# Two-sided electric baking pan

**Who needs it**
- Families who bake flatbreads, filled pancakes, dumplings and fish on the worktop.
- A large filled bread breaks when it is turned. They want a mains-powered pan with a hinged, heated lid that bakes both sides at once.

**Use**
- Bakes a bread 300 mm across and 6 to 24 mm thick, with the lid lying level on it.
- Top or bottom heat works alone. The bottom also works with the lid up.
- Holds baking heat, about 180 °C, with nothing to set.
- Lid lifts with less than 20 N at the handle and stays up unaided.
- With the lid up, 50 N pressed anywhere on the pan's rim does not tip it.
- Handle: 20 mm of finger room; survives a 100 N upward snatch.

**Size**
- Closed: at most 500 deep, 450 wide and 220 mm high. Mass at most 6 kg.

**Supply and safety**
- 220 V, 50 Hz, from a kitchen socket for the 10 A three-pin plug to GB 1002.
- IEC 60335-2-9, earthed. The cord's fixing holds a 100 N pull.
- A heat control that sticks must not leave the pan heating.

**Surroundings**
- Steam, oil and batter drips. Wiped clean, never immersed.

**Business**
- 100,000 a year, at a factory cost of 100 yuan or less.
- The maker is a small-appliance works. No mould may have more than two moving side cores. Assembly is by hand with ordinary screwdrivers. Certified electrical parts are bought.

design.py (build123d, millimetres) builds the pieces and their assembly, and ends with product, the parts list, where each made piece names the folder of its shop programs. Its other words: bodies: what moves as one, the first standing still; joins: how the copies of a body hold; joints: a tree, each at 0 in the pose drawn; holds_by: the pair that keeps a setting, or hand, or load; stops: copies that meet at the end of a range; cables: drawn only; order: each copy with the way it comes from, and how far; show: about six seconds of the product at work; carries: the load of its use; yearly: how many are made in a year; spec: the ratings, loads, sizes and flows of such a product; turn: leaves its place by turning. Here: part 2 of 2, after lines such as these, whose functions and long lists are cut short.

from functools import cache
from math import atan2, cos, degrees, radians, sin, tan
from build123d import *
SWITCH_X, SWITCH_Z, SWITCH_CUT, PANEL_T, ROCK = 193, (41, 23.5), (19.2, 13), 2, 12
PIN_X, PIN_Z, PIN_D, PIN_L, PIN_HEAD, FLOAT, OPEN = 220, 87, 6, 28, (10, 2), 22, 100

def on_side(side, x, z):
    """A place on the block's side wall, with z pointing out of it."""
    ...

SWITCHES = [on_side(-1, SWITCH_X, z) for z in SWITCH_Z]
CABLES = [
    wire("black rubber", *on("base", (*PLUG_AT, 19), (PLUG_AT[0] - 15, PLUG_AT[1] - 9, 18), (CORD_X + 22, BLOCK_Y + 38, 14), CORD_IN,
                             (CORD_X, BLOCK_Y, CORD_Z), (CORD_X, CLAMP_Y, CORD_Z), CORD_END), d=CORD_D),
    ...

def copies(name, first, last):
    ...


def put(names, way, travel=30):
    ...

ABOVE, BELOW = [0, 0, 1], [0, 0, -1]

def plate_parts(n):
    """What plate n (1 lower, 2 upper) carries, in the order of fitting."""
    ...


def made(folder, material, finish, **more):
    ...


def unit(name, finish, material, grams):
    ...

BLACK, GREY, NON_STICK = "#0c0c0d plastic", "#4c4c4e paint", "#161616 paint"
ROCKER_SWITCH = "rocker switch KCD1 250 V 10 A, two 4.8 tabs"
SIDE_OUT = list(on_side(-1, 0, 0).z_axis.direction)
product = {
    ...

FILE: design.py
    "pieces": {
        "Base shell": made("base_shell", "bakelite", BLACK),
        "Lid shell": made("lid_shell", "bakelite", GREY),
        "Handle": made("handle", "bakelite", BLACK),
        "Label": made("label", "PC", "#d9a583 plastic"),
        "Lower plate": made("lower_plate", "aluminium A380", NON_STICK, set=True),
        "Upper plate": made("upper_plate", "aluminium A380", NON_STICK, set=True),
        "Block cover": made("block_cover", "bakelite", BLACK),
        "Hood cover": made("hood_cover", "bakelite", BLACK),
        "Cord clamp": made("cord_clamp", "bakelite", BLACK),
        "Foot pad": made("foot_pad", "silicone", "black rubber"),
        "Hinge pin": made("hinge_pin", "cold-heading steel C10C", "zinc steel"),
        "Heat shield": made("heat_shield", "galvanised steel DX51D", "zinc steel"),
        "Fuse clip": made("fuse_clip", "stainless spring steel 301", "stainless steel", flexible=True),
        "Heater": unit("tubular heater 220 V 1100 W, 6.6 mm, two loops", "steel", "steel", 160),
        "Thermostat": unit("disc thermostat KSD301 250 V 10 A, opens at 190 C, bracket 3.8 above the cap", "white ceramic", "ceramic", 7),
        "Thermal fuse": unit("thermal fuse 250 V 10 A 250 C in a glass sleeve", "white", "glass", 3),
        "Lamp": unit("snap-in neon indicator lamp 220 V with resistor, for a 6 hole", "red", "PC", 1),
        "Switch": unit(ROCKER_SWITCH, BLACK, "PA6", 3),
        "Rocker": unit(ROCKER_SWITCH, BLACK, "PA6", 1),
        "Terminal block": unit("ceramic terminal block, 3 poles, 250 V 16 A", "white ceramic", "ceramic", 18),
        "Cord grommet": unit("cord grommet with sleeve for a 12 hole", "black rubber", "rubber", 1.5),
        "Guard grommet": unit("silicone grommet for a 10 hole", "black rubber", "silicone", 0.4),
        "Plug": unit("mains plug GB 1002 250 V 10 A, earthed, on a cord 3 x 1.5", BLACK, "PVC", 50),
        "Earth lug": unit("ring terminal M4, nickel-plated steel", "nickel", "steel", 0.5),
        "Toothed washer": unit("toothed lock washer DIN 6798 A4.3", "zinc steel", "steel", 0.2),
        "Mica washer": unit("mica washer 4.2 x 10 x 1", "#b9b09a plastic", "mica", 0.2),
        "Spring washer": unit("conical spring washer DIN 6796 4", "blackened steel", "spring steel", 0.4),
        "E-clip": {"bought": "DIN6799 5"},
        "Plate screw": {"bought": "ISO7045 M4x14"},
        "Rim screw": {"bought": "TAPPING 3.5x16", "material": "stainless steel 304", "finish": "stainless steel"},
        "Shield screw": {"bought": "ISO7045 M4x8"},
        "Earth screw": {"bought": "ISO7045 M4x8"},
        "Thermostat screw": {"bought": "ISO7045 M3x5"},
        "Clip screw": {"bought": "ISO7045 M3x5"},
        "Handle screw": {"bought": "TAPPING 4.2x19"},
        "Cover screw": {"bought": "TAPPING 3.5x13"},
        "Clamp screw": {"bought": "TAPPING 3.5x16"},
        "Terminal screw": {"bought": "TAPPING 2.9x16"},
    },
    "bodies": {  # the hinge pins go with the lid, but are free to turn in its ears
        "base": ["Base shell-1"],
        "lid": ["Lid shell-1", "Handle-1", "Label-1", "Upper plate-1", "Hood cover-1", "Guard grommet-1", "Cord clamp-2",
                *sum(plate_parts(2), []), *copies("Rim screw", 1, 6), *copies("Mica washer", 5, 10), *copies("Clamp screw", 3, 4),
                *copies("Cover screw", 5, 6), *[f"{name}-{i}" for name in ("Handle screw", "Lamp", "Hinge pin", "E-clip") for i in (1, 2)]],
        "upper rocker": ["Rocker-1"],
        "lower rocker": ["Rocker-2"],
    },
    "joins": [
        ["Lower plate-1", "Heater-1", "stake"], ["Upper plate-1", "Heater-2", "stake"], ["Label-1", "Lid shell-1", "glue"],
        *[[f"Lamp-{i}", "Lid shell-1", "snap"] for i in (1, 2)],
        *[[f"Foot pad-{i}", "Base shell-1" if i < 5 else "Block cover-1", "press"] for i in range(1, 7)],
        *[[f"Switch-{i}", "Base shell-1", "snap"] for i in (1, 2)],
        *[[f"E-clip-{i}", f"Hinge pin-{i}", "snap"] for i in (1, 2)],
        ["Cord grommet-1", "Base shell-1", "snap"], ["Guard grommet-1", "Hood cover-1", "snap"],
    ],
    "joints": [
        # weight alone keeps the lid shut, on the food, or against its open stop; a hand carries it in between
        {"name": "lid", "type": "turn-slide", "on": "base", "moves": "lid", "at": [PIN_X, 0, PIN_Z], "axis": [0, 0, 1], "about": [0, 1, 0],
         "range": {"slide": [0, FLOAT], "turn": [0, OPEN]}, "holds_by": "hand"},
        *[{"name": f"{name} switch", "type": "hinge", "on": "base", "moves": f"{name} rocker", "at": list(at.position),
           "axis": list(at.y_axis.direction), "range": [0, 2 * ROCK], "holds_by": [f"Rocker-{i}", f"Switch-{i}"]}
          for i, name, at in zip((1, 2), ("upper", "lower"), SWITCHES)],
    ],
    "stops": [
        {"joint": "lid.turn", "at": 0, "between": ["Upper plate-1", "Lower plate-1"]},
        {"joint": "lid.turn", "at": OPEN, "between": ["Lid shell-1", "Base shell-1"]},
        {"joint": "lid.slide", "at": 0, "between": ["Upper plate-1", "Lower plate-1"]},
        {"joint": "lid.slide", "at": FLOAT, "between": ["Hinge pin-1", "Base shell-1"]},
    ],
    "cables": CABLES,
    "order": [
        {"group": "lower plate", "steps": [{"put": ["Lower plate-1"]}, *[put(step, BELOW) for step in plate_parts(1)]]},
        {"group": "upper plate", "steps": [{"put": ["Upper plate-1"]}, *[put(step, ABOVE) for step in plate_parts(2)]]},
        {"group": "lid", "steps": [
            {"put": ["Lid shell-1"]}, put("Handle-1", ABOVE), put(copies("Handle screw", 1, 2), BELOW, 50), put(copies("Lamp", 1, 2), ABOVE),
            put("Cord clamp-2", BELOW, 40), put(copies("Clamp screw", 3, 4), BELOW, 50), put("Hood cover-1", BELOW),
            put(copies("Cover screw", 5, 6) + ["Guard grommet-1"], BELOW), put(copies("Mica washer", 5, 10), BELOW),
            put("@upper plate", BELOW, 50), put(copies("Rim screw", 1, 6), BELOW, 60), put("Label-1", ABOVE)]},
        {"put": ["Base shell-1"]},
        *[put([f"Switch-{i}", f"Rocker-{i}"], SIDE_OUT) for i in (1, 2)],
        put("Cord grommet-1", list(on_side(1, 0, 0).z_axis.direction)),
        put(["Terminal block-1", "Cord clamp-1"], BELOW, 40),
        put(copies("Terminal screw", 1, 2) + copies("Clamp screw", 1, 2), BELOW, 50),
        put(copies("Mica washer", 1, 4), ABOVE, 50), put("@lower plate", ABOVE, 80),
        put(copies("Spring washer", 1, 4), BELOW, 60), put(copies("Plate screw", 1, 4), BELOW, 60),
        put("@lid", ABOVE, 60), put("Hinge pin-1", [0, -1, 0], 50), put("Hinge pin-2", [0, 1, 0], 50), put(copies("E-clip", 1, 2), [1, 0, 0], 35),
        put("Block cover-1", BELOW), put(copies("Cover screw", 1, 4), BELOW), put(copies("Foot pad", 1, 6), BELOW), put("Plug-1", ABOVE),
    ],
    "show": [
        {"move": {"upper switch": 2 * ROCK, "lower switch": 2 * ROCK}, "seconds": 0.5},
        {"light": True, "seconds": 0.7},
        {"move": {"lid.turn": OPEN}, "seconds": 1.8},
        {"move": {"lid.turn": 0}, "seconds": 1.6},
        {"move": {"lid.slide": FLOAT}, "seconds": 0.8},
        {"move": {"lid.slide": 0}, "seconds": 0.6},
    ],
    "carries": [{"on": ["Lower plate-1"], "newtons": 30}],
    "spec": {"volts": 220, "watts": 2200, "grams": 5500,
             # the plates cycle about 190 C, and reach 250 C over the heaters as they first heat up
             "hot": {"Heater-1": 260, "Heater-2": 260, "Lower plate-1": 190, "Upper plate-1": 190},
             "loads": [{"joint": "lid.turn", "newtons": 50}, {"on": "Handle-1", "newtons": 100, "way": ABOVE, "at": [-203, 0, 184]}]},
}
